We sell field instruments from a catalogue to water authorities, rescue services and university labs. They ask for a small quadcopter drone with a camera that works from open water and travels in a bag with their other gear.

1. Volume: 100 a year.
2. It lands on fresh or salt water, floats there with its payload and takes off again. Closed electronics housings meet IP67.
3. It carries 200 g of the customer's equipment, held from below by two M3 screws 30 mm apart.
4. It hovers for 20 minutes in still air without payload.
5. Ready to fly, with battery and without payload, it weighs no more than 2 kg.
6. With battery and antennas taken off, it fits a bag of 450 x 350 x 250 mm.
7. One person makes it ready in 5 minutes without tools. Hand-worked accessories for setting it up may travel separately.
8. The camera sends live video and can be turned in flight from level to straight down.
9. Command runs at 868 MHz and video at 5.8 GHz, to suit our customers' ground stations. Antennas are exchangeable, on SMA threads (1/4-36).
10. One button on the outside cuts the power to all drives.
11. A motor, its electronics or a propeller blade can be changed in the field with ordinary hand tools, without opening the main housing.
12. Cost to us: about 1,200 euros each in materials and labour, including tooling spread over the first year. We plan a catalogue price near 3,500 euros.

Choice of processes and suppliers is open.

The designer's answer:

## What water and the bag ask for

I budget 1.5 kg for the craft. The sum of its pieces comes nearer 1.8 kg. With some 70 g of cables and 60 g kept for spines along the arms it is some 1.95 kg, so I size flotation and thrust reserve for 2.15 kg with payload. That needs 2.15 litres of displacement.

The bag rules out a fixed cross. Motors spaced widely enough for useful propellers stand 400 to 450 mm apart, and the bag is 350 mm wide. The arms must carry thrust, float the craft and then disappear.

| Choice | Option | Result |
|---|---|---|
| Arms | Folding carbon tubes, 16 mm | The same 1.34 m of arm displaces only 0.27 litres, so separate floats are needed |
| | **Inflated tubes, 52 mm** | About 2.7 litres; they are the floats, and fold flat |
| Air skin | Film alone, 0.25 mm | 0.12 MPa x 24.9 / 0.25 = 12 MPa, lasting, in soft film |
| | **Film bladder in cloth sleeves** | Cloth bears the pressure, film only seals |
| Propeller | 9 inch | About 22% more hover power, some 16 minutes |
| | **11 inch, folding** | About 19 minutes |
| Housing | Moulded | Three moulds at perhaps 8,000 euros add 240 euros to each craft in the first year |
| | **Printed PA12, sealed** | No tooling |

## An air-filled cross that carries thrust

Four sleeves meet in mitres under a sewn tape. One bladder fills them all, so there is one valve to pump. At 2.15 kg the tubes sit about 74% deep, with the motor feet some 19 mm above the water.

Each rotor gives 10 N at most. On a rear arm the lever from root strap to motor is 325 - 140 = 185 mm, so the root sees 1.85 N m. A tube of 25.5 mm inner radius wrinkles at p x pi x r³ / 2. At 1.2 bar that is 3.1 N m, a factor of 1.7. Below 0.71 bar, full thrust would wrinkle the arm.

The front arms point 36° ahead of the beam. This leaves 453 - 279 = 174 mm between the front propeller discs for the camera's view. At 45° the same arms would leave 117 mm.

## Holding a motor on cloth

No screw may reach the bladder. A printed saddle slides under a cloth patch sewn along both edges, and the swelling tube pulls the patch tight. Four threaded inserts stand through the cloth and carry a 2.5 mm aluminium plate, so the screws clamp metal to metal. Motor and speed controller are screwed to the plate from beneath. Four screws from above release all three.

## Rotors

At 1.95 kg each rotor hovers at 1.95 x 9.81 / 4 = 4.8 N.

| | Needed | Available |
|---|---|---|
| Torque, hover | 0.075 N m | 0.12 N m rated |
| Torque, full thrust | 0.16 N m | 0.18 N m peak |
| Thrust at 2.15 kg | 21.1 N | 40 N, 1.9 times |
| Arm plug current | 11.5 A | 3 cores x 4 A = 12 A |
| Battery plug and fuses | 46 A | 60 A plug; two 30 A fuses, 60 A together |

Direct drive needs no gearbox to keep dry. The coated motors run wet on stainless bearings. Salt water can pit the 420 steel of bearings and shaft, so a rinsing routine and their life there must be settled by trial before release. Thrust pulls the shaft's clip against the lower bearing, only 10 N.

Each blade turns on a 5 mm shoulder screw in a milled hub and folds about 126° either way. The screw's shoulder is 0.1 mm longer than the hub is high, so its nut tightens without pinching the fork.

## A dry pod with a door for the battery

The pod is 195 x 122 mm in plan. Its deck stays screwed down on a 2.4 mm sponge cord in a 1.5 mm groove, squeezed 37.5%. Only the hatch opens daily. Its 4 mm foam seal closes to 2.7 mm under hook-and-loop flaps, which need no tools.

The 6,000 mAh battery may measure up to 68 x 108 x 35.5 mm. The hatch's crown stands 21 mm above the deck, which leaves 4.4 mm between battery and vent; at 17 mm only 0.4 mm would be left.

The video transmitter makes up to 1.5 W in a closed box. A gap pad and an aluminium block lead this to an aluminium nose cover in the outside air.

The payload's two M3 inserts sit in blind bosses under the belly, so their holes leave the floor whole.

## Turning the camera

A waterproof micro servo sits inside the sealed camera housing. The housing turns between two aluminium arms, on the servo horn's rim at one side and a 4 mm pin at the other, so a knock bypasses the servo's shaft. With an estimated 105 g centred 10 mm off the axis, it needs 0.105 x 9.81 x 0.010 = 0.010 N m. The servo is rated 0.08 N m. That leaves room for drag from seal and lead, still to be measured.

## Pieces and processes

| Pieces | Material | Process and its demand |
|---|---|---|
| Sleeves, end caps, patches | Coated nylon cloth | Cut flat, folded, sewn; 10 mm laps on the long seams |
| Bladder halves | Soft PVC film | Formed, welded on a 6 mm lap |
| Straps, flaps | Hook-and-loop tape | Cut; sewn to the sleeves or round bars |
| Tub, deck, hatch, mast, camera housing | PA12 | Printed, sealed; 3.6 mm deck holes absorb scatter between prints |
| Saddles | PA12 | Printed; pockets save mass |
| Hubs, controller cases | Aluminium 6061-T6 | Milled, anodised |
| Motor plates, camera arms, nose cover | Aluminium 6061-T6 | Laser-cut, anodised; flat shapes, the motor plates countersunk |
| Pivot screws, tilt pin | Stainless 316 | Turned |
| Tray | Phenolic laminate | Routed |
| Gaskets, hatch seal | Silicone, foam | Cut from sheet |

Bought: motors, controllers, blades, valve, zip, battery, radios, camera module, servo, connectors, O-rings, deck seal and standard screws.

## Cables that survive folding

Two 4.5 mm cables run outside each arm, one with plus and signal, the other with minus. Each makes a slack loop near the pod, passes under a sewn band and ends in the potted controller. Sealed M8 plugs of two codings keep plus and minus apart and let the pod come off the frame closed. The camera has its own six-core lead. There are no hoses; the pump connects at the valve.

The outside button carries only a gate signal. It switches off the main transistors on the power board, which cuts every rail.

## Building and servicing it

1. Weld the bladder and valve, sew the sleeves, and feed the bladder in through the zip.
2. Melt inserts into the saddles away from the film, slide the saddles in, and fit the loaded motor plates.
3. Fit sockets, boards and mast to the open tub, plug in the leads, then screw down the deck.
4. Strap the pod to the frame and connect the arms.
5. Add battery, hatch, antennas and camera.
6. Set the drive lock in the flight controller, check each motor's direction, then fit the propellers.

In the field, a drive comes off after its four plate screws and two M8 plugs. The air is let out first, so that the plugs can be drawn out under the cable band. A blade comes off with its pivot screw.

## Check against the brief

| Need | Verdict |
|---|---|
| 100 a year | Not yet shown: no piece needs a mould tool of the injection kind, but the hours of sewing, welding and assembly for two craft a week must be worked out |
| Floats with payload | Met by calculation: 2.7 litres in the tubes against 2.15, cables and spines included |
| Take-off from water, IP67 | To be tested; thrust is 1.9 times that weight |
| 200 g on two M3, 30 mm apart | Met; afloat, the mounting face is only some 7 mm above the water, so deeper equipment must be waterproof |
| 20 minutes | Missed by the sum: the 6,000 mAh battery gives 88.8 Wh x 0.8 / 221 W = 19.3 minutes at 1.95 kg with a fifth in reserve, and 20 minutes only up to 1.9 kg, so some 50 g must be saved before release. One of 5,000 mAh would give 74 Wh x 0.8 / 204 W = 17.4 minutes at 1.85 kg |
| 2 kg | To be weighed: by estimate some 1.95 kg with cables and spines |
| Bag | To be tested: the rigid core is 302 x 215 x 183 mm with the camera level, and the arms with their motors must fold round it, with the four spines beside them |
| 5 minutes, no tools | To be tested: from empty, 2.7 x 2.2 = 5.9 litres of free air, some 60 strokes of a 0.1 litre pump, and four spines to clip on |
| Camera, level to straight down | Range met, 0 to 90°; turning against the drag of seal and lead, and live video, to be tested |
| Radio bands, SMA | Met in the parts: 868 MHz receiver and whip, 5.8 GHz transmitter and antenna, both antennas on 1/4-36 threads; the link to the customers' ground stations is to be tested |
| One cut-off button | Met by the circuit: all four drives are fed through the main switch that it opens; breaking the full 46 A is to be tested |
| Field repair | Met: four screws and two outside plugs free a drive, one screw and its nut a blade, with the pod shut; to change a speed controller, the arms are let down first |
| 1,200 euros | Not costed: prices of parts and hours of labour have to be summed; served by printed housings, cut cloth, flat plates and bought drives |

Weak spots, all still open:

- One air chamber means one puncture loses all four arms, and the pod alone cannot float the craft. In flight it would fall on whoever is below, so each arm needs a spine clipped from tub to motor plate that bears full thrust without air, when straps and patch hang slack, its stiffness in twist to be tested. This need is missed: a socket on the tub that takes 10 N x 0.226 m = 2.3 N m from a rear arm, a clip on the motor plate, and a way past cables, straps and valve have to be worked out.
- The camera clears the tubes' underside by only 9 mm, with no skid or propeller guards. A skid must be drawn unless the buyer rules out landing ashore; whether he wants guards is also to be asked. Open blades cut hands, so the flight controller locks all drives until the ground station arms them, and stops them at touchdown, which has to be tested on waves, and in gusts lest it trip in the air.
- Full thrust exceeds the motors' rated torque, so it is for bursts. The flight controller must cap their length, to be worked out from the windings' heat.
- The plus cores have 4% of current in hand, and only if all three share it evenly. The controllers need a lower current limit, or the arms a stronger plug.

The model that follows has no spines; they must be in before release. With 60 g of them (0.9 m of 10 mm carbon tube, 1 mm thick, at 45 g/m, and some 20 g of clips) and some 70 g of cables (2.2 m to the arms at about 30 g/m, and a few grams inside) it weighs some 1.95 kg, or 2.15 kg with payload.

design.py (build123d, millimetres) builds the pieces and their assembly, and ends with product, the parts list, where each made piece names the folder of its shop programs. Its other words: bodies: what moves as one, the first standing still; joins: how the copies of a body hold; joints: a tree, each at 0 in the pose drawn; after: joints that move first; holds_by: the pair that keeps a setting, or hand, or load; stops: copies that meet at the end of a range; cables: drawn only; order: each copy with the way it comes from, and how far; show: about six seconds of the product at work; yearly: how many are made in a year; spec: the ratings, loads, sizes and flows of such a product; turn: leaves its place by turning; drives: what moves each axis; tools: tool points with their payload; balances: it walks, flies, swims or balances. Part 1 of 3:

FILE: design.py
import math
from functools import cache

from build123d import *


# Inflatable frame. The nose points to -y; arms 1 to 4 are front right, rear right, rear left, front left.
TUBE_R, TUBE_Z, CROSS_Y = 26, 27, -55
CLOTH, WEBBING, LAYER_GAP = 0.5, 1, 0.05
SEAM, SEAM_AT, JOGGLE_R = 10, 97, 10  # the seams' lap; the long seam lies on each arm's rear side
SLEEVE_R, LAP_R = TUBE_R - CLOTH, TUBE_R - 2 * CLOTH - LAYER_GAP
FRONT_SWEEP, REAR_SWEEP = 36, 52
FRONT_ARM, REAR_ARM, OVERHANG = 280, 325, 42
ARM_ANGLES = (180 + FRONT_SWEEP, 180 - REAR_SWEEP, REAR_SWEEP, -FRONT_SWEEP)
ARM_LENGTHS = (FRONT_ARM, REAR_ARM, REAR_ARM, FRONT_ARM)
CAP_DEPTH, CAP_TABS, CAP_TAB_W, CAP_BEND = 9, 16, 8.4, 1
CAP_FLAT = math.sqrt((SLEEVE_R + LAP_R) ** 2 - CAP_TAB_W ** 2) / 2 - CAP_BEND - CLOTH
BLADDER_R, FILM, BLADDER_END_R, WELD_LAP = 24.9, 0.25, 10, 6
VALVE_AT, VALVE_D, VALVE_SHOULDER, VALVE_TOP = 164, 22, 43, 55
VALVE_FLANGE, VALVE_NECK, VALVE_HOLE, VALVE_WASHER_TOP = 36, 16, 16.6, 29  # M16
VALVE_PORT, VALVE_BORE, VALVE_SEAT, VALVE_GUIDE, VALVE_LUGS, VALVE_LIFT = 13.5, 8, 27, (35, 7), 48.5, 3
ZIP_AT, ZIP_L, ZIP_SLIT, ZIP_ANGLE = 90, 64, 2, 140  # the bladder's way in and out
ROOT_STRAP_AT, TONGUE_LS = (98, 140, 140, 98), (52, 78, 78, 52)
STRAP_W, TONGUE_R, TONGUE_RISE, TONGUE_W = 20, 24, 5, 34
BAND_W, BAND_BACK, LAP_ANGLE, ARM_CABLE, CABLE_Y = 25, 120, 78, 4.5, 2.8

# Motor seat, measured from the motor's axis and the tube's axis
SADDLE_TOP, SADDLE_FLAT, SADDLE_R, SADDLE_W = 29, 21, 2, 34
SADDLE_SKIN, SADDLE_POCKETS = 1.2, ((-56.5, 17), (-37.5, 17), (0, 21))  # place and length
PATCH_IN, PATCH_OUT, TAB_W = -68, 20, 15
SEAT_Z = SADDLE_TOP + CLOTH
PLATE_T, PLATE_IN, PLATE_EAR, PLATE_BORE, PLATE_DRAIN = 2.5, -29, 3.5, 8, 2.5
PLATE_HOLES = [(a * 15, b * 8) for a in (-1, 1) for b in (-1, 1)]
MOTOR_HOLES = [(d / 2 * math.cos(math.radians(a)), d / 2 * math.sin(math.radians(a)))
               for d, a in ((16, 45), (19, 135), (16, 225), (19, 315))]  # 16 x 19 motor cross, M3
ESC_AT, ESC_L, ESC_W, ESC_H, ESC_R = -42, 42, 25, 11, 1.5
ESC_POCKET, ESC_POCKET_X, ESC_POCKET_R, ESC_REBATE = (33, 22, 9.5), -1.5, 3.5, PLATE_IN - ESC_AT - 0.2
ESC_BOARD, ESC_BOARD_X, ESC_LEAD_Z, ESC_LEAD_D = (22, 15, 6), -4, 5, 4.7
MR30, MR30_GRIP, MR30_NOTCH, PHASE_PITCH, PHASE_LEAD = (8, 13.5, 5.3), 7, (13.8, 8), 3.5, 2.5  # three-pole MR30
MR30_X, PHASE_Z = ESC_POCKET_X + ESC_POCKET[0] / 2, PLATE_T + MR30[2] / 2
ESC_HOLES, ESC_THREAD = [(17.5, s * 9.7) for s in (-1, 1)], 4.5
SEAT_HOLES = MOTOR_HOLES + [(ESC_AT + x, y) for x, y in ESC_HOLES]
M3_CLEAR, M3_SINK, M3_HEAD, M2_CLEAR, INSERT_D, INSERT_HOLE = 3.4, 6.8, 6.72, 2.4, 4, 5.5
PILOT = 1.7  # for 2.2 mm thread-forming screws

# Motor, from its foot
MOTOR_D, MOTOR_FOOT, BELL_Z, BELL_TOP, PROP_SEAT = 28, 3.5, 4.5, 27.5, 31
STATOR_D, STATOR_BORE, STATOR_Z, STATOR_H, SLOTS, POLES = 22, 11, 6.2, 16, 12, 14
SHAFT_D, BEARING_D, BEARING_W, BEARING_ZS = 4, 9, 4, (1.8, 18.2)
SEAT_FLATS, STUD_D, STUD_TOP = 8, 5, 47
BELL_ROOF, SHAFT_COLLAR_D, SHAFT_COLLAR_T = BELL_TOP - 2.5, 8, 1.5  # the propeller's nut clamps hub and bell on the shaft's collar

# Folding propeller
PROP_D, PROP_PITCH, PIVOT_R = 279, 152, 17  # 11 x 6 inches
HUB_Z, HUB_L, HUB_W, HUB_H, JAW, FORK_AT = 29.5, 46, 11, 10.5, 2, 8
HUB_KEY_W, HUB_KEY_H, HUB_BORE, LEAD_IN = SEAT_FLATS + 0.1, PROP_SEAT - HUB_Z, 5.1, 0.3
PIN_D, PIN_PLAY, PIN_RIM, PIN_HEAD_H, PIN_SOCKET = 5, 0.08, 1.25, 1.8, 2
PIN_RELIEF_D, PIN_RELIEF_W, PIN_SOCKET_DEPTH = 2.3, 0.9, 1.3
PIVOT_SHOULDER, PIVOT_THREAD = HUB_H + 0.1, 6  # the nut and its washer tighten on the shoulder, and leave the fork free
ROOT_D, ROOT_T, NECK_W, NECK_L, EDGE_LAND = 10, 4, 8, 11, 0.3
WASHER_T, WASHER_BORE, WAVE_T, WAVE_FREE, NUT_WASHER_T = 1, 5.3, 0.5, 0.9, 0.5  # the wave washer presses with 5 N and keeps a folded blade still
ROOT_Z = JAW + WAVE_T + WASHER_T + ROOT_T / 2
BLADE_ROWS = [  # distance from the pivot, leading edge, trailing edge, thickness
    (15, 5, -6, 3.9), (20, 6.2, -9.8, 3.6), (26, 7.2, -13.8, 3.2), (33, 7.7, -15.5, 2.9), (42, 7.8, -15.1, 2.7),
    (53, 7.6, -13.9, 2.5), (67, 7, -12.1, 2.2), (81, 6.2, -10, 1.9), (96, 5.2, -7.7, 1.6), (108, 4.3, -5.6, 1.3),
    (116, 3.6, -4.1, 1.1), (120.5, 2.8, -2.9, 0.9), (PROP_D / 2 - PIVOT_R, 1.5, -1.5, 0.6)]
FOLD_STOP = math.floor(10 * (180 - math.degrees(math.atan2(HUB_W / 2, PIVOT_R - FORK_AT)
                                                + math.asin(NECK_W / 2 / math.hypot(HUB_W / 2, PIVOT_R - FORK_AT))))) / 10
HANDS = (1, -1, 1, -1)  # 1 turns anticlockwise from above
HUB_ANGLES = (56, 27, 62, -10)
FOLDS = ((-2, 16), (-118, 51), (-120, 36), (-80, -40))

# Pod
POD_HALF, POD_FRONT, POD_REAR, POD_CHAMFER, WALL = 61, -125, 70, 12, 2
SKIRT_Z, BELLY_Z, RIM_Z, RIM_T, RIM_W = 30, 52.5, 79, 3, 12
FLOOR_Z = BELLY_Z + WALL
SKIRT_T, TAPE_ROOM_R, TAPE_BOSS = 1.6, 27, (30, 0.6)
PAYLOAD_Y, PAYLOAD_PITCH, PAYLOAD_Z = 40, 30, 46.5  # two M3 under the belly
NOSE_RIB, NOSE_RIB_T = [(1, SKIRT_Z), (5, SKIRT_Z), (12, BELLY_Z), (12, FLOOR_Z + 2), (5, RIM_Z - 2), (1, RIM_Z - 2)], 4
RIM_CHAMFER = 28
CORD, GROOVE_W, GROOVE_H, GROOVE_IN = 2.4, 2.7, 1.5, 8.75  # sponge cord, soft enough to leave deck and rim flat between their screws
SCREW_IN, DECK_T = 4.2, 3
DECK_HOLE = 3.6  # ISO 273 coarse for M3, as deck and tub are printed apart
DECK_Z = RIM_Z + DECK_T
DECK_SCREWS = ([(s * 30, y) for y in (POD_FRONT + SCREW_IN, POD_REAR - SCREW_IN) for s in (-1, 1)]
               + [(s * (POD_HALF - SCREW_IN), -94 + 49 * k) for k in range(4) for s in (-1, 1)])
BAY_HALF, BAY_FRONT, BAY_REAR, BAY_R, COAMING_T, COAMING_H = 41, -78, 57.5, 7, 3, 4.8
HATCH_SEAL_T, HATCH_SEAL_GAP, HATCH_SEAL_IN, HATCH_PLAY = 4, 2.7, 1, 0.5  # soft closed-cell EPDM; the flaps squeeze it with 50 N
LEDGE_Z, LEDGE_T, LIFT_LIP = DECK_Z + COAMING_H + HATCH_SEAL_GAP, 2, (30, 6)
NOSE_Y, NOSE_T = -86, 1
HATCH_FRONT, HATCH_TOP, HATCH_WALL, CROWN_R, SHOULDER_R, SHOULDER_Z, BROW_Z = -89, 103, 1.6, 160, 7, 90, 91
FLAP_W, FLAP_YS, BAR_D, BAR_DROP, BAR_POST, BAR_ROOT = 50, (-55, 33), 4, 3, 5, 8
BAR_X, BAR_Z = POD_HALF + WEBBING + BAR_D / 2, RIM_Z + BAR_D / 2
VENT_Y, VENT_PAD, VENT_D, VENT_THREAD = -14, (HATCH_TOP - 3, HATCH_TOP + 0.4), 8, 7  # M8 x 1.25
PORT_YS, PORT_Z, ARM_PLUG_L, CAMERA_PLUG_L = (-101, -80, -48, 8), 65, 23, 16
PORT_D, PORT_FLAT, PORT_OUT, PORT_IN, PLUG_D, PLUG_THREAD = 10, 0.5, 4, 8, 8, 5  # M8 x 1 connectors in M10 x 0.75 bodies
PORT_FLOOR = PORT_OUT - PLUG_THREAD - 1
CORNER_Z, SWITCH_D, CAMERA_LEAD, PANEL_NUT_H = 61.5, 7, 3, 2  # M7 x 0.75
SMA_X, SMA_Y, SMA_D = 51, -113, 6.35  # SMA, 1/4-36
WHIP_L, WHIP_D, STALK_L, STALK_D, RADOME_D, RADOME_H = 140, 9, 107, 5, 39, 17
LAMPS, LAMP_PITCH, LAMP_Z, LAMP_D = 12, 4, 73.5, 1.6
LAMP_HOLE = 2.2  # room for the scatter of two prints; clear sealant fills it round each pin
LAMP_XS = [(k - (LAMPS - 1) / 2) * LAMP_PITCH for k in range(LAMPS)]

# Inside the pod
BATTERY, BATTERY_Y, BATTERY_R, PAD_T, PAD = (68, 108, 35.5), 1, 3, 2, (62, 100)
BATTERY_PLAY, CRADLE_T = 1, 2.4
BATTERY_Z = FLOOR_Z + PAD_T
BATTERY_BAR = (BATTERY[0] / 2 + WEBBING + BAR_D / 2, FLOOR_Z + 3.5)
BOARD_Z, BOARD_T, STANDOFF_H, TRAY_T = 59.5, 1.6, 6, 1.5
TRAY_Z = BOARD_Z + BOARD_T + STANDOFF_H
POSTS = [(x, y) for y in (-107.5, -79) for x in (-23, 23)]
BOARD_EDGE = [(45, -57.5), (45, -95), (28, -112), (28, -122.5)]  # one side
TRAY_EDGE = [(28, -75), (28, -82), (41, -82), (41, -103), (28, -112)]  # one side
FC_Y, FC_SIDE, FC_PITCH, FC_T, DAMPER_H, DAMPER_NECK = -93.5, 36, 30.5, 1.6, 2.5, 3  # 30.5 mm flight stack
FC_Z = TRAY_Z + TRAY_T + DAMPER_H
DAMPERS = [(a * FC_PITCH / 2, FC_Y + b * FC_PITCH / 2) for b in (-1, 1) for a in (-1, 1)]
RADIO, RADIO_X, RADIO_Y = (18, 20, 4.5), 31, -93
HEAT_Y, HEAT_BAR, GAP_PAD_T, GAP_PAD_GAP = -95, (16, 10), 2, 1.5  # the transmitter's way to the nose cover
HEAT_Z = TRAY_Z + TRAY_T + RADIO[2] + GAP_PAD_GAP
HEAT_H = DECK_Z - NOSE_T - HEAT_Z
HEAT_WINDOW = (HEAT_BAR[0] + 1, HEAT_BAR[1] + 1)
SEALANT_W, SEALANT_T = NOSE_Y - HEAT_Y - HEAT_WINDOW[1] / 2, 0.8  # the bead round the window, thick enough to follow the deck's expansion
XT60_Y, XT60_PITCH, XT60_PIN, XT60_BODY, XT60_GRIP, XT60_BOOT = -66.5, 7.2, 4.5, (15.6, 8.2, 15.5), 8, 6  # upright XT60
OUTLET_LOOP = (50, 6.2, 8)  # place, radius and rise of the turn of slack that lets each front XT30 be plugged in
XT30_X, XT30_YS, XT30_PITCH, XT30_PIN, XT30_BODY, XT30_GRIP = 33, (-74.8, -63.3), 5, 1.8, (10.2, 5.2, 8), 8.5  # upright XT30

# Navigation mast
MAST_X, MAST_Y, MAST_W, MAST_D = 68.5, -16, 13, 12
MAST_FOOT_Z, MAST_FOOT, MAST_SCREW_Y = 66, (4, 32, 18), 11.5
MAST_BORE, MAST_ELBOW = 8, 6  # the lead passes with its plug on
MAST_GROOVE_H = 1.15
HEAD_X, HEAD_Z, HEAD, HEAD_R, HEAD_WALL, LID_T, HEAD_SCREWS = 59, 184, (32, 36, 12), 3.5, 1.8, 2.5, (25, 29)
GASKET_T, GASKET_GAP, COLLAR_D, CORNER_POST = 2.5, 2, 4, 10  # 30 Shore A; collars round the screws stop the squeeze

# Camera, measured from its tilt axis when level
CAMERA_Y, CAMERA_Z, CAMERA_TILT = -198, 43, 30
CAMERA_HALF, CAMERA_DEPTH, CAMERA_H, CAMERA_R, CAMERA_SPLIT = 34, 50, 48, 4, 19
LENS_X, LENS_Z, BEZEL_D, BEZEL_H, WINDOW_D, WINDOW_T = -15, -4, 26, 3, 22, 2
MODULE_SEAT, MODULE_SCREWS = -27.5, [(-9, 13.5), (0, 13.5)]
CAP_SCREWS, CAP_SEAT = (41, 39), 23.5
SERVO_TAB_X, SERVO_TOP, SERVO_NECK, SERVO_HOLES = 25, 29, 11, (-8.5, 19.5)  # micro servo
GLAND_D, GLAND_L, GLAND_LEAD, GLAND_ANGLE = SERVO_NECK + 2.3, 2.1, 1.1, 20  # seat and lead-in for an O-ring 11 x 1.5, ISO 3601-2
LEAD_AT, LEAD_BUSH = (9, 14), 5
MODULE_SOCKET = (7, 11)  # the six-core lead parts here: three cores enter the module's plug, three go on to the servo's
SERVO_LOOP = (26.5, -19, 3.5)  # far end, bottom and bend of the slack that lets the servo be plugged in with the cap off
CHEEK_X, CHEEK_Y, CHEEK_PITCH, CAMERA_ARM_T = 37, -132, 12, 3
CAMERA_ARM_L, CAMERA_ARM_R, CAMERA_ARM_FOOT = POD_FRONT - CAMERA_Y, 8, 11  # its foot lies on a ledge and against the nose
HORN_D, HORN_PITCH, HORN_T, HORN_HOLE = 14, 10, 2.5, 4.6
JOURNAL_D, JOURNAL_BORE, JOURNAL_L = 19, HORN_D + 0.1, 2.7  # the cap runs on the horn's rim
BUSH_D, BUSH_TIGHT, BUSH_BORE, BUSH_FLANGE_D, BUSH_FLANGE_T = 6, 0.06, 4.03, 9, 2.3  # captive between its flange and the pin's head
TILT_PIN_D, TILT_SHOULDER, TILT_THREAD = 4, 5.7, 4

UP = (Align.CENTER, Align.CENTER, Align.MIN)
DOWN = (Align.CENTER, Align.CENTER, Align.MAX)
CUT = Mode.SUBTRACT


# Outlines

def spot(y, z, r, angle):
    return (y + r * math.sin(math.radians(angle)), z + r * math.cos(math.radians(angle)))


def belt(rounds, first, last):
    """A strip drawn taut over rounds (y, z, radius; negative where it bends the other way): each round with the angles at which the strip meets and leaves it."""
    angles = [first]
    for (y0, z0, r0), (y1, z1, r1) in zip(rounds, rounds[1:]):
        angle = math.degrees(math.atan2(y1 - y0, z1 - z0) - math.acos((r0 - r1) / math.hypot(y1 - y0, z1 - z0)))
        turn = (angle - angles[-1]) % 360
        angles.append(angles[-1] + (turn if r0 > 0 else turn - 360))
    return [(*r, a, b) for r, a, b in zip(rounds, angles, angles[1:] + [last])]


def belt_edges(path, lift):
    edges, end = [], None
    for y, z, r, a, b in path:
        points = [spot(y, z, r + lift, t) for t in (a, (a + b) / 2, b)]
        edges += [Edge.make_line(end, points[0])] if end else []
        edges.append(Edge.make_three_point_arc(*points))
        end = points[2]
    return edges


def strip_section(path, thickness):
    inner, outer = belt_edges(path, 0), belt_edges(path, thickness)
    return Face(Wire([*inner, *outer, Edge.make_line(inner[0] @ 0, outer[0] @ 0), Edge.make_line(inner[-1] @ 1, outer[-1] @ 1)]))


def filled_section(path, lift=0, foot=None):
    """All that lies under a strip, down to its ends or to the height foot."""
    edges = belt_edges(path, lift)
    a, b = edges[0] @ 0, edges[-1] @ 1
    corners = [b, a] if foot is None else [b, Vector(b.X, foot), Vector(a.X, foot), a]
    return Face(Wire([*edges, *(Edge.make_line(p, q) for p, q in zip(corners, corners[1:]))]))


def both_sides(edge):
    return edge + [(-x, y) for x, y in reversed(edge)]


def pod_plan(inset, nose=POD_CHAMFER, radius=4):
    half, front, rear = POD_HALF - inset, POD_FRONT + inset, POD_REAR - inset
    fore, aft = (c - inset * (2 - math.sqrt(2)) for c in (nose, POD_CHAMFER))
    with BuildSketch() as plan:
        Polygon(*both_sides([(half - fore, front), (half, front + fore), (half, rear - aft), (half - aft, rear)]), align=None)
        fillet(plan.vertices(), radius)
    return plan.sketch


def seal_plan(grow):
    return pod_plan(GROOVE_IN - grow, RIM_CHAMFER - 4.5, 5 + grow)


def bay_plan(grow):
    with BuildSketch() as plan:
        with Locations((0, (BAY_FRONT + BAY_REAR) / 2)):
            RectangleRounded(2 * (BAY_HALF + grow), BAY_REAR - BAY_FRONT + 2 * grow, BAY_R + grow)
    return plan.sketch


def deck_plan():
    with BuildSketch() as plan:
        add(pod_plan(0))
        for s in (-1, 1):  # room for the antenna sockets
            SlotCenterPoint((s * (SMA_X + 5), SMA_Y - 5), (s * SMA_X, SMA_Y), 12, mode=CUT)
    return plan.sketch


def nose_plan():
    with BuildSketch() as plan:
        add(deck_plan())
        with Locations((0, NOSE_Y)):
            Rectangle(3 * POD_HALF, POD_HALF, align=(Align.CENTER, Align.MAX), mode=Mode.INTERSECT)
    return plan.sketch


def keyed(d, play=0):
    """A panel thread or its hole, with the flat that keeps it from turning."""
    with BuildSketch() as section:
        Circle(d / 2 + play)
        with Locations((0, d / 2 - PORT_FLAT + play)):
            Rectangle(d, d, align=(Align.CENTER, Align.MIN), mode=CUT)
    return section.sketch


def turned(*points):
    """A half section of (radius, z) corners, to be revolved about Z."""
    return Face(Wire.make_polygon([(r, 0, z) for r, z in points]))


def hexagon(flats, z=0):
    with BuildSketch() as section:
        RegularPolygon(flats / 2, 6, major_radius=False)
    return Pos(0, 0, z) * section.sketch


def level(z, sketch):
    return Pos(0, 0, z) * sketch


def along_y(y):
    """A plane across the aircraft, with x to the side and z up, that looks forward."""
    return Plane.XZ.offset(-y)


SADDLE_ROUNDS = [(s * SADDLE_FLAT / 2, SADDLE_TOP - SADDLE_R, SADDLE_R) for s in (-1, 1)]
TUBE = (0, 0, TUBE_R)
JOGGLE = (*spot(0, 0, SLEEVE_R - JOGGLE_R + 0.02, SEAM_AT - 16), JOGGLE_R)  # where the sleeve's last edge ducks under its first
SEAM_ANGLE = math.degrees(SEAM / LAP_R)
SLEEVE_PATH = belt([(0, 0, SLEEVE_R), JOGGLE, (0, 0, LAP_R)], SEAM_AT, 360 + SEAM_AT + SEAM_ANGLE)
PATCH_PATH = belt([TUBE, *SADDLE_ROUNDS, TUBE], -LAP_ANGLE, LAP_ANGLE)
TAB_PATH = belt([TUBE], -LAP_ANGLE, LAP_ANGLE)
BAND_PATH = belt([TUBE, *((s * CABLE_Y, TUBE_R + ARM_CABLE / 2, ARM_CABLE / 2 + 0.2) for s in (-1, 1)), TUBE], -LAP_ANGLE, LAP_ANGLE)
ROOT_PATH = belt([TUBE, (0, TONGUE_RISE, TONGUE_R), (0, 0, TUBE_R + WEBBING + LAYER_GAP)], -300, 160)
CROWN = (0, HATCH_TOP - CROWN_R, CROWN_R)
SHOULDERS = [(s * (POD_HALF - SHOULDER_R), SHOULDER_Z, SHOULDER_R) for s in (-1, 1)]
HATCH_PATH = belt([SHOULDERS[0], CROWN, SHOULDERS[1]], -90, 90)
EYE = -(BAR_D / 2 + WEBBING)
FLAP_END = [SHOULDERS[1], (BAR_X, BAR_Z - BAR_DROP, EYE), (BAR_X, BAR_Z, EYE), (*SHOULDERS[1][:2], -(SHOULDER_R + 2 * WEBBING + 0.2))]
HOOK_PATH = belt([CROWN, *FLAP_END], -7, -150)
LOOP_PATH = belt([(*CROWN[:2], CROWN_R + WEBBING), *FLAP_END], -5, -150)
PACK_X, PACK_Z, OVER_PACK = BATTERY[0] / 2 - BATTERY_R, BATTERY_Z + BATTERY[2] - BATTERY_R, BATTERY_R + 2 * WEBBING + LAYER_GAP
BATTERY_PATH = belt([(-PACK_X, PACK_Z, -OVER_PACK), (-PACK_X - OVER_PACK - BAR_D, BATTERY_BAR[1] + 8, BAR_D), (-BATTERY_BAR[0], BATTERY_BAR[1], EYE),  # sewn tail
                     (-PACK_X, PACK_Z, BATTERY_R), (PACK_X, PACK_Z, BATTERY_R), (*BATTERY_BAR, EYE),
                     (PACK_X, PACK_Z, -OVER_PACK), (10 - PACK_X, PACK_Z + OVER_PACK + 10, 10)], 180, -150)  # lap, and its lifted end

FLIP = Rot(180, 0, 0)
ARMS = [Location((0, CROSS_Y, TUBE_Z), (0, 0, a)) for a in ARM_ANGLES]
SEWN = [ARMS[0] * FLIP, ARMS[1] * FLIP, ARMS[2], ARMS[3]]  # the right sleeves lie turned over
SEATS = [arm * Pos(length, 0, 0) for arm, length in zip(ARMS, ARM_LENGTHS)]
CORNERS = [Plane((s * (POD_HALF - POD_CHAMFER / 2), POD_FRONT + POD_CHAMFER / 2, CORNER_Z), (1, s, 0), (s, -1, 0)).location for s in (-1, 1)]
PORTS = [Plane((s * POD_HALF, y, PORT_Z), (0, s, 0), (s, 0, 0)).location for s in (-1, 1) for y in PORT_YS]
SOCKETS = [Location((s * SMA_X, SMA_Y, RIM_Z - RIM_T), (0, 0, 90 + s * 45)) for s in (-1, 1)]
CHEEK_HOLES = [Plane((s * CHEEK_X, CHEEK_Y, CAMERA_Z + k * CHEEK_PITCH / 2), (0, s, 0), (s, 0, 0)).location for s in (-1, 1) for k in (-1, 1)]
MAST_HOLES = [Plane((POD_HALF, MAST_Y + s * MAST_SCREW_Y, MAST_FOOT_Z), (0, 1, 0), (1, 0, 0)).location for s in (-1, 1)]
PAYLOAD_HOLES = [Pos(s * PAYLOAD_PITCH / 2, PAYLOAD_Y, PAYLOAD_Z) * FLIP for s in (-1, 1)]
NOSE_SCREWS, SUNK_SCREWS = ([(x, y) for x, y in DECK_SCREWS if (y < NOSE_Y) == nose] for nose in (True, False))
OUTLETS = [Location((s * XT30_X, y, 0), (0, 0, turn)) for s in (-1, 1) for y, turn in zip(XT30_YS, (-90, 90))]  # the plus pin lies toward its own +x


# Inflatable frame

FRONT_MITRES = (90 - FRONT_SWEEP, (FRONT_SWEEP + REAR_SWEEP) / 2)  # each side of the arm, to its neighbour
REAR_MITRES = ((FRONT_SWEEP + REAR_SWEEP) / 2, 90 - REAR_SWEEP)


ZIP_FACE = Rot(-ZIP_ANGLE, 0, 0) * Pos(ZIP_AT, 0, 0)


def mitred(section, length, mitres):
    with BuildPart() as part:
        extrude(Plane.YZ.offset(-1) * section, length + 1, dir=(1, 0, 0))
        with BuildSketch():
            right, left = (2 * TUBE_R / math.tan(math.radians(m)) for m in mitres)
            Polygon((0, 0), (left, 2 * TUBE_R), (-TUBE_R, 2 * TUBE_R), (-TUBE_R, -2 * TUBE_R), (right, -2 * TUBE_R), align=None)
        extrude(amount=2 * TUBE_R, both=True, mode=CUT)
    return part.part


def sleeve(length, mitres, valve=False, slit=False):
    with BuildPart() as part:
        add(mitred(strip_section(SLEEVE_PATH, CLOTH), length + OVERHANG, mitres))
        if valve:
            with Locations((VALVE_AT, 0, 0)):
                Cylinder(VALVE_HOLE / 2, 2 * TUBE_R, align=DOWN, mode=CUT)
        if slit:
            with BuildSketch(ZIP_FACE):
                SlotOverall(ZIP_L, ZIP_SLIT)
            extrude(amount=2 * TUBE_R, mode=CUT)
    return part.part


def make_front_sleeve():
    return sleeve(FRONT_ARM, FRONT_MITRES)


def make_rear_sleeve():
    return sleeve(REAR_ARM, REAR_MITRES, slit=True)


def make_valve_sleeve():
    return sleeve(REAR_ARM, REAR_MITRES, valve=True)


def make_mitre_tape():  # woven tape over the four mitres, stitched twice to each sleeve; its crossed ends are drawn as one layer
    with BuildSketch() as section:
        Circle(TUBE_R + CLOTH)
        Circle(TUBE_R, mode=CUT)
    front, rear = FRONT_MITRES, REAR_MITRES
    with BuildPart() as part:
        for angle, mitres in zip(ARM_ANGLES, (front[::-1], rear[::-1], rear, front)):
            add(mitred(section.sketch, 3 * TUBE_R, mitres), rotation=(0, 0, angle))
        with BuildSketch():
            for angle, mitres in zip(ARM_ANGLES, (front[::-1], rear[::-1], rear, front)):
                Rectangle(3 * TUBE_R, 2 * SEAM, angle + mitres[1], align=(Align.MIN, Align.CENTER))
        extrude(amount=2 * TUBE_R, both=True, mode=Mode.INTERSECT)
    return part.part


def make_end_cap():  # a flat disc; its notched seam allowance turns outward and is sewn into the sleeve
    with BuildPart() as part:
        with BuildSketch():
            RegularPolygon(CAP_FLAT, CAP_TABS, major_radius=False, rotation=180 / CAP_TABS)
        extrude(amount=CLOTH)
        with BuildSketch(Plane.XZ):
            with Locations((CAP_FLAT, CAP_BEND + CLOTH)):
                Circle(CAP_BEND + CLOTH)
                Circle(CAP_BEND, mode=CUT)
                Rectangle(CAP_DEPTH, CAP_DEPTH, align=(Align.MIN, Align.MAX), mode=Mode.INTERSECT)
            with Locations((CAP_FLAT + CAP_BEND, CAP_DEPTH)):
                Rectangle(CLOTH, CAP_DEPTH - CAP_BEND - CLOTH, align=(Align.MIN, Align.MAX))
        tab = extrude(amount=CAP_TAB_W / 2, both=True, mode=Mode.PRIVATE)
        with PolarLocations(0, CAP_TABS):
            add(tab)
    return part.part


def air_branch(length, inset):
    """The arch of one branch of the bladder above its lap, inset from the outside."""
    r, end = BLADDER_R - inset, length + OVERHANG - CAP_DEPTH - inset
    with BuildPart() as part:
        with BuildSketch() as branch:
            Polygon((0, 0), (end, 0), (end, r), (0, r), align=None)
            fillet(branch.vertices().group_by(Axis.X)[-1].sort_by(Axis.Y)[-1], BLADDER_END_R - inset)
        revolve(axis=Axis.X, revolution_arc=180)
        split(bisect_by=Plane.XY.offset(WELD_LAP / 2))
    return part.part


@cache
def air_room(inset):
    """One half of the four-branched bladder, with the upright band by which the halves lap."""
    with BuildPart() as part:
        for angle, length in zip(ARM_ANGLES, ARM_LENGTHS):
            add(air_branch(length, inset), rotation=(0, 0, angle))
        extrude(part.faces().filter_by(Plane.XY).sort_by(Axis.Z)[0], WELD_LAP, dir=(0, 0, -1))
    return part.part


def make_lower_bladder():  # soft film, which only seals: the sleeves bear the pressure
    with BuildPart() as part:
        add(air_room(0))
        add(air_room(FILM), mode=CUT)
    return part.part


VALVE_XY = (VALVE_AT * math.cos(math.radians(ARM_ANGLES[1])), VALVE_AT * math.sin(math.radians(ARM_ANGLES[1])))


def make_upper_bladder():  # its band lies inside the lower half's, and is welded to it
    with BuildPart() as part:
        add(air_room(FILM))
        add(air_room(2 * FILM), mode=CUT)
        with Locations(VALVE_XY):
            Cylinder(VALVE_PORT / 2, 2 * TUBE_R, align=UP, mode=CUT)
    return part.part


def make_valve_body():
    with BuildPart() as part:
        Cylinder(SLEEVE_R, 2 * VALVE_FLANGE, rotation=(0, 90, 0))  # the flange lies between film and cloth
        Cylinder(VALVE_FLANGE / 2, TUBE_R, align=UP, mode=Mode.INTERSECT)
        Cylinder(VALVE_NECK / 2, VALVE_TOP, align=UP)
        Cylinder(BLADDER_R - FILM, 2 * VALVE_FLANGE, rotation=(0, 90, 0), mode=CUT)
        Cylinder(VALVE_PORT / 2, VALVE_SEAT, align=UP, mode=CUT)
        Cylinder(VALVE_BORE / 2, VALVE_TOP, align=UP, mode=CUT)
        with Locations((0, 0, VALVE_GUIDE[0])):  # stem guide
            Box(VALVE_BORE + 1, 1.6, VALVE_GUIDE[1], align=UP)
            Cylinder(1.9, VALVE_GUIDE[1], align=UP)
            Cylinder(1.05, VALVE_GUIDE[1], align=UP, mode=CUT)
        with Locations((0, 0, VALVE_LUGS)):
            with GridLocations(VALVE_BORE - 1, 0, 2, 1):
                Box(2, 2.4, 1.5, align=UP)
    return part.part


def make_valve_poppet():  # pressed and given a quarter turn, its cross pin stays under the lugs and holds the valve open
    stop = sum(VALVE_GUIDE) + VALVE_LIFT
    with BuildPart() as part:
        revolve(turned((0, VALVE_SEAT - 2), (4.6, VALVE_SEAT - 2), (4.6, VALVE_SEAT), (1, VALVE_SEAT), (1, stop), (1.6, stop),
                       (1.6, VALVE_TOP + VALVE_LIFT + 1), (0, VALVE_TOP + VALVE_LIFT + 1)), Axis.Z)
        with Locations((0, 0, VALVE_LUGS + VALVE_LIFT - 0.7)):
            Cylinder(0.6, VALVE_BORE - 1, rotation=(90, 0, 0))
        with Locations((0, 0, VALVE_TOP + 1)):  # wing for the fingers
            Box(1.4, VALVE_BORE - 2, VALVE_LIFT, align=UP)
    return part.part


def make_valve_washer():
    with BuildPart() as part:
        add(ring(VALVE_HOLE, VALVE_D, VALVE_WASHER_TOP))
        Cylinder(TUBE_R, 2 * VALVE_D, rotation=(0, 90, 0), mode=CUT)
    return part.part


def make_valve_nut():  # it clamps the sleeve between washer and flange
    height, r = VALVE_SHOULDER - VALVE_WASHER_TOP, VALVE_D / 2
    with BuildPart() as part:
        revolve(turned((VALVE_NECK / 2, 0), (r, 0), (r - 1, 1), (r - 1, height - 6), (r, height - 5), (r, height), (VALVE_NECK / 2, height)), Axis.Z)
        with PolarLocations(r + 0.5, 12):
            Cylinder(1.1, height, align=UP, mode=CUT)
    return part.part


def make_valve_cap():
    with BuildPart() as part:
        Cylinder(10.5, 20, align=UP)
        fillet(part.edges().filter_by(GeomType.CIRCLE).sort_by(Axis.Z)[-1], 3)
        with PolarLocations(11, 12):
            Cylinder(1.1, 15, align=UP, mode=CUT)
        Cylinder(VALVE_NECK / 2, VALVE_TOP - VALVE_SHOULDER, align=UP, mode=CUT)
        Cylinder(VALVE_BORE / 2, VALVE_TOP - VALVE_SHOULDER + VALVE_LIFT + 2, align=UP, mode=CUT)
    return part.part


def strip(path, thickness, width):
    with BuildPart() as part:
        extrude(Plane.YZ * strip_section(path, thickness), width / 2, both=True)
    return part.part


def make_zip():
    with BuildPart() as part:
        add(strip(belt([TUBE], -22, 22), CLOTH, ZIP_L + 12))
        with Locations((0, 0, TUBE_R + 0.1)):  # teeth and slider
            Box(ZIP_L, 5, 1.6, align=UP)
            with Locations((6 - ZIP_L / 2, 0, 0)):
                Box(12, 8, 3, align=UP)
    return part.part


def make_root_strap():  # back-to-back hook-and-loop tape: sewn to the sleeve, drawn over the tongue and lapped 47 on itself
    return strip(ROOT_PATH, WEBBING, STRAP_W)


def make_cable_band():
    return strip(BAND_PATH, WEBBING, BAND_W)


def make_patch_tab():  # it stops the saddle at the patch's inner end, and takes the cables' chafe
    return strip(TAB_PATH, WEBBING, TAB_W)


def make_motor_patch():  # both edges lie a seam's width on the sleeve and are stitched twice; the swelling tube draws it tight over the saddle
    with BuildPart() as part:
        extrude(Plane.YZ.offset(PATCH_IN) * strip_section(PATCH_PATH, CLOTH), PATCH_OUT - PATCH_IN, dir=(1, 0, 0))
        with Locations(*PLATE_HOLES):
            Cylinder(INSERT_D / 2, 2 * TUBE_R, align=UP, mode=CUT)
    return part.part


def make_saddle():  # it slides in under the patch; its inserts stand through the cloth, so the plate's screws clamp metal to metal
    with BuildPart() as part:
        extrude(Plane.YZ.offset(PATCH_IN + 1) * filled_section(PATCH_PATH[1:3], foot=0), PATCH_OUT - PATCH_IN - 2, dir=(1, 0, 0))
        with BuildSketch(Plane.YZ.offset(PATCH_IN + 1)):
            toe, heel = spot(*PATCH_PATH[3][:4]), spot(*PATCH_PATH[2][:3], PATCH_PATH[2][4])
            edge = (SADDLE_W / 2, heel[1] + (toe[1] - heel[1]) * (SADDLE_W / 2 - heel[0]) / (toe[0] - heel[0]))
            Polygon(*both_sides([(SADDLE_W / 2, 0), edge, heel]), align=None)
        extrude(amount=PATCH_OUT - PATCH_IN - 2)
        Cylinder(TUBE_R, -4 * PATCH_IN, rotation=(0, 90, 0), mode=CUT)
        with BuildPart(mode=CUT):
            with BuildSketch():
                for x, length in SADDLE_POCKETS:
                    with Locations((x, 0)):
                        RectangleRounded(length, SADDLE_FLAT - 1, 2)
            extrude(amount=SEAT_Z)
            Cylinder(TUBE_R + SADDLE_SKIN, -4 * PATCH_IN, rotation=(0, 90, 0), mode=CUT)
        with Locations(*PLATE_HOLES):
            Cylinder(INSERT_D / 2, SEAT_Z, align=UP, mode=CUT)
    return part.part


def make_motor_plate():  # motor and controller are screwed to it from beneath, and come off with it
    with BuildPart() as part:
        with BuildSketch() as plate:
            Circle(MOTOR_D / 2)
            Rectangle(-PLATE_IN, MOTOR_D, align=(Align.MAX, Align.CENTER))
            for x, y in PLATE_HOLES[2:]:
                SlotCenterPoint((x / 2, y), (x, y), 2 * PLATE_EAR)
            fillet(plate.vertices().group_by(Axis.X)[0], 2)
            Circle(PLATE_BORE / 2, mode=CUT)  # room for the shaft's clip, and its drain
            Rectangle(MOTOR_D, PLATE_DRAIN, align=(Align.MIN, Align.CENTER), mode=CUT)
            with Locations(*PLATE_HOLES, *SEAT_HOLES):
                Circle(M3_CLEAR / 2, mode=CUT)
        extrude(amount=PLATE_T)
        with Locations(*SEAT_HOLES):
            Cone(M3_SINK / 2, M3_CLEAR / 2, (M3_SINK - M3_CLEAR) / 2, align=UP, mode=CUT)
    return part.part


# Speed controller

def esc_pocket():
    with BuildSketch() as plan:
        with Locations((ESC_POCKET_X, 0)):
            RectangleRounded(*ESC_POCKET[:2], ESC_POCKET_R)
    return plan.sketch


def esc_ports(x):
    with BuildSketch(Plane((x, 0, ESC_LEAD_Z), (0, -1, 0), (-1, 0, 0))) as leads:
        with GridLocations(2 * CABLE_Y, 0, 2, 1):
            Circle(ESC_LEAD_D / 2)
    return leads.sketch


def make_esc_case():
    outward = (Align.MIN, Align.CENTER, Align.MIN)
    with BuildPart() as part:
        with BuildSketch():
            RectangleRounded(ESC_L, ESC_W, ESC_R)
        extrude(amount=ESC_H)
        chamfer(part.edges().group_by(Axis.Z)[-1], 0.4)
        extrude(esc_pocket(), ESC_POCKET[2], mode=CUT)
        with Locations((ESC_REBATE, 0, 0)):  # rebate for the plate, and notch for the motor's plug
            Box(ESC_L, ESC_W + 2, PLATE_T, align=outward, mode=CUT)
            Box(ESC_L, *MR30_NOTCH, align=outward, mode=CUT)
        with Locations(*((x, y, PLATE_T) for x, y in ESC_HOLES)):
            Cylinder(1.5, ESC_THREAD, align=UP, mode=CUT)
            Cylinder(1.25, ESC_THREAD + 1.5, align=UP, mode=CUT)
        extrude(esc_ports(0), ESC_L / 2, mode=CUT)
    return part.part


def mr30_section(grow):
    with BuildSketch(Plane.YZ) as section:
        Polygon((-6, -1.9), (6, -1.9), (6, 0.9), (5, 1.9), (-5, 1.9), (-6, 0.9), align=None)
        offset(amount=grow, kind=Kind.INTERSECTION)
    return section.sketch


def make_esc():  # its transistors lie against the case's roof
    length, width, height = ESC_BOARD
    with BuildPart() as part:
        with Locations((ESC_BOARD_X, 0, ESC_POCKET[2])):
            Box(length, width, 2.6, align=DOWN)
        with Locations((ESC_BOARD_X, 0, ESC_POCKET[2] - 2.6)):
            with GridLocations(length - 4, 0, 2, 1):
                Box(4, width - 3, height - 2.6, align=DOWN)
            Box(7, 7, 1, align=DOWN)
        with Locations((MR30_X - MR30[0] / 2, 0, PHASE_Z)):  # socket for the motor
            Box(*MR30)
        extrude(Pos(MR30_X, 0, PHASE_Z) * mr30_section(0), 6, dir=(-1, 0, 0), mode=CUT)
    return part.part


def make_potting():
    with BuildPart() as part:
        extrude(level(PLATE_T, esc_pocket()), ESC_POCKET[2] - PLATE_T)
        add(make_esc(), mode=CUT)
        with Locations((MR30_X - MR30[0] / 2, 0, PHASE_Z)):
            Box(*MR30, mode=CUT)
        extrude(esc_ports(ESC_BOARD_X - ESC_BOARD[0] / 2), ESC_L / 2, mode=CUT)
    return part.part


def make_motor_plug():
    with BuildPart() as part:
        Box(MR30_GRIP, *MR30[1:], align=(Align.MIN, Align.CENTER, Align.CENTER))
        extrude(mr30_section(0.02), 5.5, dir=(-1, 0, 0))
    return part.part


# Motor

def make_motor_base():
    top = STATOR_Z + STATOR_H
    with BuildPart() as part:
        revolve(turned((BEARING_D / 2, 0), (MOTOR_D / 2 - 2, 0), (MOTOR_D / 2, 2), (MOTOR_D / 2, MOTOR_FOOT), (6.2, MOTOR_FOOT), (6.2, STATOR_Z),
                       (STATOR_BORE / 2, STATOR_Z), (STATOR_BORE / 2, top), (BEARING_D / 2, top), (BEARING_D / 2, BEARING_ZS[1]), (3.8, BEARING_ZS[1]),
                       (3.8, BEARING_ZS[0] + BEARING_W), (BEARING_D / 2, BEARING_ZS[0] + BEARING_W)), Axis.Z)
        with Locations(*MOTOR_HOLES):
            Cylinder(1.5, MOTOR_FOOT, align=UP, mode=CUT)
        with Locations((-MOTOR_D / 2, 0, 0)):  # lead outlet
            Box(3, 2 * PHASE_PITCH + PHASE_LEAD, BELL_Z - 0.4, align=UP)
    return part.part


def make_motor_stator():
    with BuildPart() as part:
        with BuildSketch(Plane.XY.offset(STATOR_Z)):
            Circle(STATOR_D / 2)
            Circle(STATOR_D / 2 - 0.8, mode=CUT)
            with PolarLocations(STATOR_D / 2, SLOTS, 180 / SLOTS):
                Rectangle(3, 1.3, mode=CUT)
            with PolarLocations(8.3, SLOTS):
                Rectangle(4.4, 1.7)
            Circle(6.5)
            Circle(STATOR_BORE / 2, mode=CUT)
        extrude(amount=STATOR_H)
    return part.part


def make_motor_winding():
    with BuildPart() as part:
        with BuildSketch(Plane.YZ.offset(6.7)) as coil:
            with Locations((0, STATOR_Z + STATOR_H / 2)):
                RectangleRounded(3.4, STATOR_H + 3.6, 1.4)
                Rectangle(1.8, STATOR_H + 0.1, mode=CUT)
        one = extrude(amount=3.2, mode=Mode.PRIVATE)
        with PolarLocations(0, SLOTS):
            add(one)
        revolve(turned((6.4, STATOR_Z - 1.4), (7.4, STATOR_Z - 1.4), (7.4, STATOR_Z - 0.5), (6.4, STATOR_Z - 0.5)), Axis.Z)
    return part.part


def make_motor_bell():
    roof, bore = BELL_ROOF, MOTOR_D / 2 - 1.2
    with BuildPart() as part:
        revolve(turned((bore, BELL_Z), (MOTOR_D / 2, BELL_Z), (MOTOR_D / 2, roof - 0.5), (MOTOR_D / 2 - 2.5, BELL_TOP), (6.5, BELL_TOP), (5.5, BELL_TOP + 1),
                       (5.5, PROP_SEAT), (STUD_D / 2, PROP_SEAT), (STUD_D / 2, roof), (bore - 1, roof), (bore, roof - 1)), Axis.Z)
        with Locations((0, 0, roof - 0.5)):  # cooling and drain holes
            with PolarLocations(9.5, 8, 22.5):
                Cylinder(2.6, 4, align=UP, mode=CUT)
        with Locations((0, 0, HUB_Z - 1)):  # driving flats
            with GridLocations(SEAT_FLATS + 4, 0, 2, 1):
                Box(4, 12, 3, align=UP, mode=CUT)
    return part.part


def make_motor_magnets():
    with BuildPart() as part:
        with BuildSketch(Plane.XY.offset(STATOR_Z)):
            Circle(MOTOR_D / 2 - 1.2)
            Circle(STATOR_D / 2 + 0.25, mode=CUT)
            with PolarLocations(STATOR_D / 2, POLES):
                Rectangle(3, 1, mode=CUT)
        extrude(amount=STATOR_H)
    return part.part


def make_motor_shaft():
    r, groove, shoulder = SHAFT_D / 2, BEARING_ZS[0] - 0.2, BEARING_ZS[1] + BEARING_W
    with BuildPart() as part:
        revolve(turned((0, 0.3), (r, 0.3), (r, groove - 0.65), (1.6, groove - 0.65), (1.6, groove), (r, groove), (r, shoulder), (2.7, shoulder),
                       (SHAFT_COLLAR_D / 2, BELL_ROOF - SHAFT_COLLAR_T), (SHAFT_COLLAR_D / 2, BELL_ROOF), (STUD_D / 2, BELL_ROOF),
                       (STUD_D / 2, STUD_TOP - 0.5), (STUD_D / 2 - 0.5, STUD_TOP), (0, STUD_TOP)), Axis.Z)
    return part.part


def make_motor_clip():  # E-clip 3.2 with its shim
    with BuildPart() as part:
        with Locations((0, 0, BEARING_ZS[0] - 0.8)):
            Cylinder(3.5, 0.6, align=UP)
            Cylinder(1.6, 0.6, align=UP, mode=CUT)
            Box(4, 2.7, 0.6, align=(Align.MIN, Align.CENTER, Align.MIN), mode=CUT)
        revolve(turned((2, BEARING_ZS[0] - 0.2), (2.7, BEARING_ZS[0] - 0.2), (2.7, BEARING_ZS[0]), (2, BEARING_ZS[0])), Axis.Z)
    return part.part


def ring(bore, outside, height):
    with BuildPart() as part:
        Cylinder(outside / 2, height, align=UP)
        Cylinder(bore / 2, height, align=UP, mode=CUT)
    return part.part


def make_bearing_outer():  # 684
    with BuildPart() as part:
        revolve(turned((3.8, 0), (BEARING_D / 2, 0), (BEARING_D / 2, BEARING_W), (3.8, BEARING_W), (3.8, BEARING_W - 0.3), (2.85, BEARING_W - 0.3),
                       (2.85, 0.3), (3.8, 0.3)), Axis.Z)
    return part.part


def make_bearing_inner():
    return ring(SHAFT_D, 5.6, BEARING_W)


# Propeller

def make_hub():
    with BuildPart() as part:
        with BuildSketch():
            SlotOverall(HUB_L, HUB_W)
            Circle(HUB_BORE / 2, mode=CUT)
            with GridLocations(2 * PIVOT_R, 0, 2, 1):
                Circle(PIN_D / 2, mode=CUT)
        extrude(amount=HUB_H)
        with Locations(*((s * (FORK_AT + HUB_L / 2), 0, JAW) for s in (-1, 1))):
            Box(HUB_L, HUB_W + 2, HUB_H - 2 * JAW, align=UP, mode=CUT)
        Box(HUB_KEY_W, HUB_W + 2, HUB_KEY_H, align=UP, mode=CUT)
        bores = part.edges().filter_by(GeomType.CIRCLE).filter_by(lambda edge: edge.is_closed).group_by(Axis.Z)
        chamfer(bores[1] + bores[-1].filter_by(lambda edge: edge.radius < HUB_BORE / 2), LEAD_IN)
    return part.part


def blade_stations(hand):
    """For each row: leading and trailing point on the chord, thickness, and the land left at the edges."""
    stations = [(Vector(NECK_L, hand * NECK_W / 2, 0), Vector(NECK_L, -hand * NECK_W / 2, 0), ROOT_T, ROOT_T)]
    for x, lead, trail, thickness in BLADE_ROWS:
        blend = min((x - NECK_L) / (BLADE_ROWS[2][0] - NECK_L), 1)
        slope = blend * PROP_PITCH / (2 * math.pi * (x + PIVOT_R))
        stations.append((Vector(x, hand * lead, lead * slope), Vector(x, hand * trail, trail * slope), thickness,
                         EDGE_LAND + (ROOT_T - EDGE_LAND) * (1 - blend) ** 1.5))
    return stations

def aerofoil(lead, trail, thickness, land):
    shape = ((0, 0), (0.08, 0.55), (0.3, 1), (0.6, 0.78), (1, 0))  # along the chord, share of the thickness
    back, face = ([lead + (trail - lead) * u + Vector(0, 0, side * land / 2 + share * h * (thickness - land)) for u, h in shape]
                  for side, share in ((1, 0.92), (-1, -0.08)))
    steps = [0, 0.14, 0.36, 0.63, 1]
    return Wire([Edge.make_spline(back, parameters=steps), Edge.make_line(back[-1], face[-1]),
                 Edge.make_spline(face[::-1], parameters=[1 - s for s in steps[::-1]]), Edge.make_line(face[0], back[0])])


def blade(hand):
    with BuildPart() as part:
        with BuildSketch():
            Circle(ROOT_D / 2)
            Rectangle(NECK_L, NECK_W, align=(Align.MIN, Align.CENTER))
            Circle(PIN_D / 2 + 0.05, mode=CUT)
        extrude(amount=ROOT_T / 2, both=True)
        loft([Face(aerofoil(*station)) for station in blade_stations(hand)])
    return part.part


def make_blade_ccw():
    return blade(1)


def make_blade_cw():
    return blade(-1)


def make_wave_washer():  # drawn at its free height
    outside, sheet = 9, 0.15
    bow = WAVE_FREE - sheet
    r = (outside ** 2 / 4 + bow ** 2) / (2 * bow)
    with BuildPart() as part:
        add(ring(WASHER_BORE, outside, 2 * WAVE_FREE))
        with Locations((0, 0, r + sheet)):
            Cylinder(r + sheet, 2 * outside, rotation=(90, 0, 0), mode=Mode.INTERSECT)
            Cylinder(r, 2 * outside, rotation=(90, 0, 0), mode=CUT)
    return part.part


def shoulder_pin(d, shoulder, thread):
    r, head, tip = (d - PIN_PLAY) / 2, d / 2 + PIN_RIM, -shoulder - thread
    with BuildPart() as part:
        revolve(turned((0, tip), (1.1, tip), (1.5, tip + 0.4), (1.5, -shoulder - PIN_RELIEF_W), (PIN_RELIEF_D / 2, -shoulder - PIN_RELIEF_W),
                       (PIN_RELIEF_D / 2, -shoulder), (r - 0.2, -shoulder), (r, 0.2 - shoulder), (r, 0), (head, 0),
                       (head, PIN_HEAD_H - 0.4), (head - 0.4, PIN_HEAD_H), (0, PIN_HEAD_H)), Axis.Z)
        extrude(hexagon(PIN_SOCKET, PIN_HEAD_H), -PIN_SOCKET_DEPTH, mode=CUT)
        revolve(turned((0, PIN_HEAD_H), (PIN_SOCKET / 2 - 0.01, PIN_HEAD_H), (PIN_SOCKET / 2 - 0.01, PIN_HEAD_H - PIN_SOCKET_DEPTH - 0.3),
                       (0, PIN_HEAD_H - PIN_SOCKET_DEPTH - 0.9)), Axis.Z, mode=CUT)
    return part.part


def make_pivot_screw():
    return shoulder_pin(PIN_D, PIVOT_SHOULDER, PIVOT_THREAD)


# Pod

def make_tub():
    with BuildPart() as part:
        extrude(level(SKIRT_Z, pod_plan(0)), RIM_Z - SKIRT_Z)
        extrude(level(SKIRT_Z, pod_plan(SKIRT_T, radius=2)), BELLY_Z - SKIRT_Z, mode=CUT)
        for arm, strap, tongue in zip(ARMS, ROOT_STRAP_AT, TONGUE_LS):  # a tongue on each tube, with a lip that keeps the root strap on
            tip = strap + STRAP_W / 2 + 2.5
            for length, lip in ((tongue, 0), (2, 1.5)):
                with BuildSketch(Plane(arm * Plane.YZ.offset(tip).location)):
                    with Locations((0, TONGUE_RISE)):
                        Circle(TONGUE_R + lip)
                    with Locations((0, TUBE_R)):
                        Rectangle(TONGUE_W, TUBE_R, mode=Mode.INTERSECT)
                extrude(amount=-length)
        with Locations((0, CROSS_Y, TUBE_Z)):  # room for the mitre tape
            Cylinder(TAPE_ROOM_R, TUBE_R + CLOTH, align=UP, mode=CUT)
        for arm in ARMS:
            with BuildSketch(Plane(arm * Plane.YZ.offset(9).location)):
                Circle(TUBE_R)
            extrude(amount=FRONT_ARM, mode=CUT)
        extrude(level(FLOOR_Z, pod_plan(WALL, radius=2)), RIM_Z - RIM_T - FLOOR_Z, mode=CUT)
        extrude(level(RIM_Z, pod_plan(RIM_W, RIM_CHAMFER - 4.5)), -RIM_T, mode=CUT)
        extrude(level(RIM_Z, seal_plan(GROOVE_W / 2) - seal_plan(-GROOVE_W / 2)), -GROOVE_H, mode=CUT)
        with Locations((0, CROSS_Y, FLOOR_Z)):
            Cylinder(*TAPE_BOSS, align=UP)
        with Locations(*PAYLOAD_HOLES):
            Cylinder(4.5, BELLY_Z - PAYLOAD_Z, align=DOWN)
        with Locations(*((x, y, RIM_Z - GROOVE_H - 0.5) for x, y in DECK_SCREWS)):
            Cylinder(4, 5, align=DOWN)
        with Locations(*((x, y, FLOOR_Z) for x, y in POSTS)):
            Cylinder(4, BOARD_Z - FLOOR_Z, align=UP)
        with Locations(*MAST_HOLES):
            Cylinder(4, 7, align=DOWN)
        with Locations((POD_HALF, MAST_Y, FLOOR_Z)):  # the wall is doubled behind the mast
            Box(2 * WALL, MAST_FOOT[1], RIM_Z - RIM_T - FLOOR_Z, align=(Align.MAX, Align.CENTER, Align.MIN))
        with BuildSketch(Plane.YZ.offset(CHEEK_X - 4), Plane.YZ.offset(4 - CHEEK_X)):  # ribs take the camera's load into floor and rim
            Polygon(*[(POD_FRONT + y, z) for y, z in NOSE_RIB], align=None)
        extrude(amount=NOSE_RIB_T / 2, both=True)
        with BuildSketch(Plane.XY.offset(SKIRT_Z)):  # camera cheeks and the web between them
            with Locations((0, POD_FRONT)):
                with GridLocations(2 * CHEEK_X - 8, 0, 2, 1):
                    Rectangle(8, 2 * (POD_FRONT - CHEEK_Y) - 1, align=(Align.CENTER, Align.MAX))
        extrude(amount=CAMERA_Z + CAMERA_ARM_FOOT - SKIRT_Z)
        with Locations((0, POD_FRONT, SKIRT_Z)):  # the web's ends are the ledges for the camera's arms
            Box(2 * (CHEEK_X + CAMERA_ARM_T), 2 * (POD_FRONT - CHEEK_Y) - 1, CAMERA_Z - CAMERA_ARM_FOOT - SKIRT_Z, align=(Align.CENTER, Align.MAX, Align.MIN))
        with Locations((0, BATTERY_Y, FLOOR_Z)):  # battery cradle and the bars for its strap
            with GridLocations(36, BATTERY[1] + 2 * BATTERY_PLAY + CRADLE_T, 2, 2):
                Box(16, CRADLE_T, 4.5, align=UP)
            with GridLocations(BATTERY[0] + 2 * BATTERY_PLAY + CRADLE_T, 70, 2, 2):
                Box(CRADLE_T, 16, 9, align=UP)
            with GridLocations(BATTERY[0] + 2 * BATTERY_PLAY + 6, STRAP_W + 5, 2, 2):
                Box(6, 4, 6.5, align=UP)
        with Locations(*((s * BATTERY_BAR[0], BATTERY_Y, BATTERY_BAR[1]) for s in (-1, 1))):
            Cylinder(BAR_D / 2, STRAP_W + 2, rotation=(90, 0, 0))
        with Locations(*(Pos(x, y, RIM_Z) for x, y in DECK_SCREWS), *MAST_HOLES, *CHEEK_HOLES, *PAYLOAD_HOLES):
            Cylinder(INSERT_D / 2, INSERT_HOLE, align=DOWN, mode=CUT)
        with Locations(*((x, y, BOARD_Z) for x, y in POSTS)):
            Cylinder(INSERT_D / 2, BOARD_Z - FLOOR_Z, align=DOWN, mode=CUT)
        for place, d in (*((port, PORT_D) for port in PORTS), *zip(CORNERS, (SWITCH_D, PORT_D))):
            extrude(place * keyed(d, 0.15), -WALL - 0.2, mode=CUT)
        for place in SOCKETS:
            extrude(place * keyed(SMA_D, 0.15), RIM_T, mode=CUT)
        with Locations((POD_HALF, MAST_Y, MAST_FOOT_Z)):
            Cylinder(MAST_BORE / 2, 4 * WALL, rotation=(0, 90, 0), mode=CUT)
        with Locations(*((x, POD_FRONT, LAMP_Z) for x in LAMP_XS)):
            Cylinder(LAMP_HOLE / 2, 2 * WALL, rotation=(90, 0, 0), mode=CUT)
    return part.part


def make_deck():
    with BuildPart() as part:
        extrude(level(RIM_Z, deck_plan()), DECK_T)
        extrude(level(DECK_Z, bay_plan(COAMING_T)), COAMING_H)
        extrude(level(RIM_Z, bay_plan(0)), DECK_T + COAMING_H, mode=CUT)
        chamfer(part.edges().group_by(Axis.Z)[-1], 0.6)
        extrude(level(DECK_Z, nose_plan()), -NOSE_T, mode=CUT)
        with Locations((RADIO_X, HEAT_Y, RIM_Z)):  # window for the heat block
            Box(*HEAT_WINDOW, DECK_T, align=UP, mode=CUT)
        with BuildSketch(Plane.XY.offset(DECK_Z - NOSE_T)):  # bed for the sealant
            with Locations((RADIO_X, HEAT_Y)):
                RectangleRounded(*(side + 2 * SEALANT_W for side in HEAT_WINDOW), SEALANT_W)
        extrude(amount=-SEALANT_T, mode=CUT)
        with BuildSketch(*(along_y(y) for y in FLAP_YS)):  # bars for the flaps
            with Locations(*((s * BAR_X, BAR_Z - BAR_DROP / 2) for s in (-1, 1))):
                SlotCenterToCenter(BAR_DROP, BAR_D, rotation=90)
        extrude(amount=FLAP_W / 2 + 0.5 + BAR_POST, both=True)
        with Locations(*((s * (POD_HALF - BAR_ROOT + BAR_X) / 2, y, RIM_Z) for s in (-1, 1) for y in FLAP_YS)):
            with GridLocations(0, FLAP_W + 1 + BAR_POST, 1, 2):
                Box(BAR_X - POD_HALF + BAR_ROOT, BAR_POST, DECK_T, align=UP)
        with Locations(*((x, y, DECK_Z) for x, y in SUNK_SCREWS)):
            CounterSinkHole(DECK_HOLE / 2, M3_HEAD / 2, DECK_T, 90)
        with Locations(*((x, y, RIM_Z) for x, y in NOSE_SCREWS)):
            Cylinder(DECK_HOLE / 2, DECK_T, align=UP, mode=CUT)
    return part.part


def make_nose_cover():  # flush with the deck, and sealed round its window with elastic polyurethane; it sheds the video transmitter's heat
    with BuildPart() as part:
        with BuildSketch():
            add(nose_plan())
            with Locations(*NOSE_SCREWS):
                Circle(DECK_HOLE / 2, mode=CUT)
        extrude(amount=NOSE_T)
    return part.part


def make_heat_block():
    with BuildPart() as part:
        Box(*HEAT_BAR, HEAT_H, align=UP)
    return part.part


def make_gap_pad():
    with BuildPart() as part:
        Box(*HEAT_BAR, GAP_PAD_T, align=UP)
    return part.part


def hatch_body(inset):
    with BuildPart() as part:
        extrude(along_y(HATCH_FRONT + inset) * filled_section(HATCH_PATH, -inset, DECK_Z), POD_REAR - HATCH_FRONT - 2 * inset, dir=(0, 1, 0))
        extrude(level(DECK_Z, pod_plan(inset - 0.001)), HATCH_TOP, mode=Mode.INTERSECT)
        with BuildSketch(Plane.YZ):  # sloping brow and tail
            for y, way in ((HATCH_FRONT + inset, 1), (POD_REAR - inset, -1)):
                z = BROW_Z - inset / 3
                Polygon(*[(y, z), (y + way * 12, z + 16), (y - way, z + 16), (y - way, z)][::way], align=None)
        extrude(amount=2 * POD_HALF, both=True, mode=CUT)
    return part.part
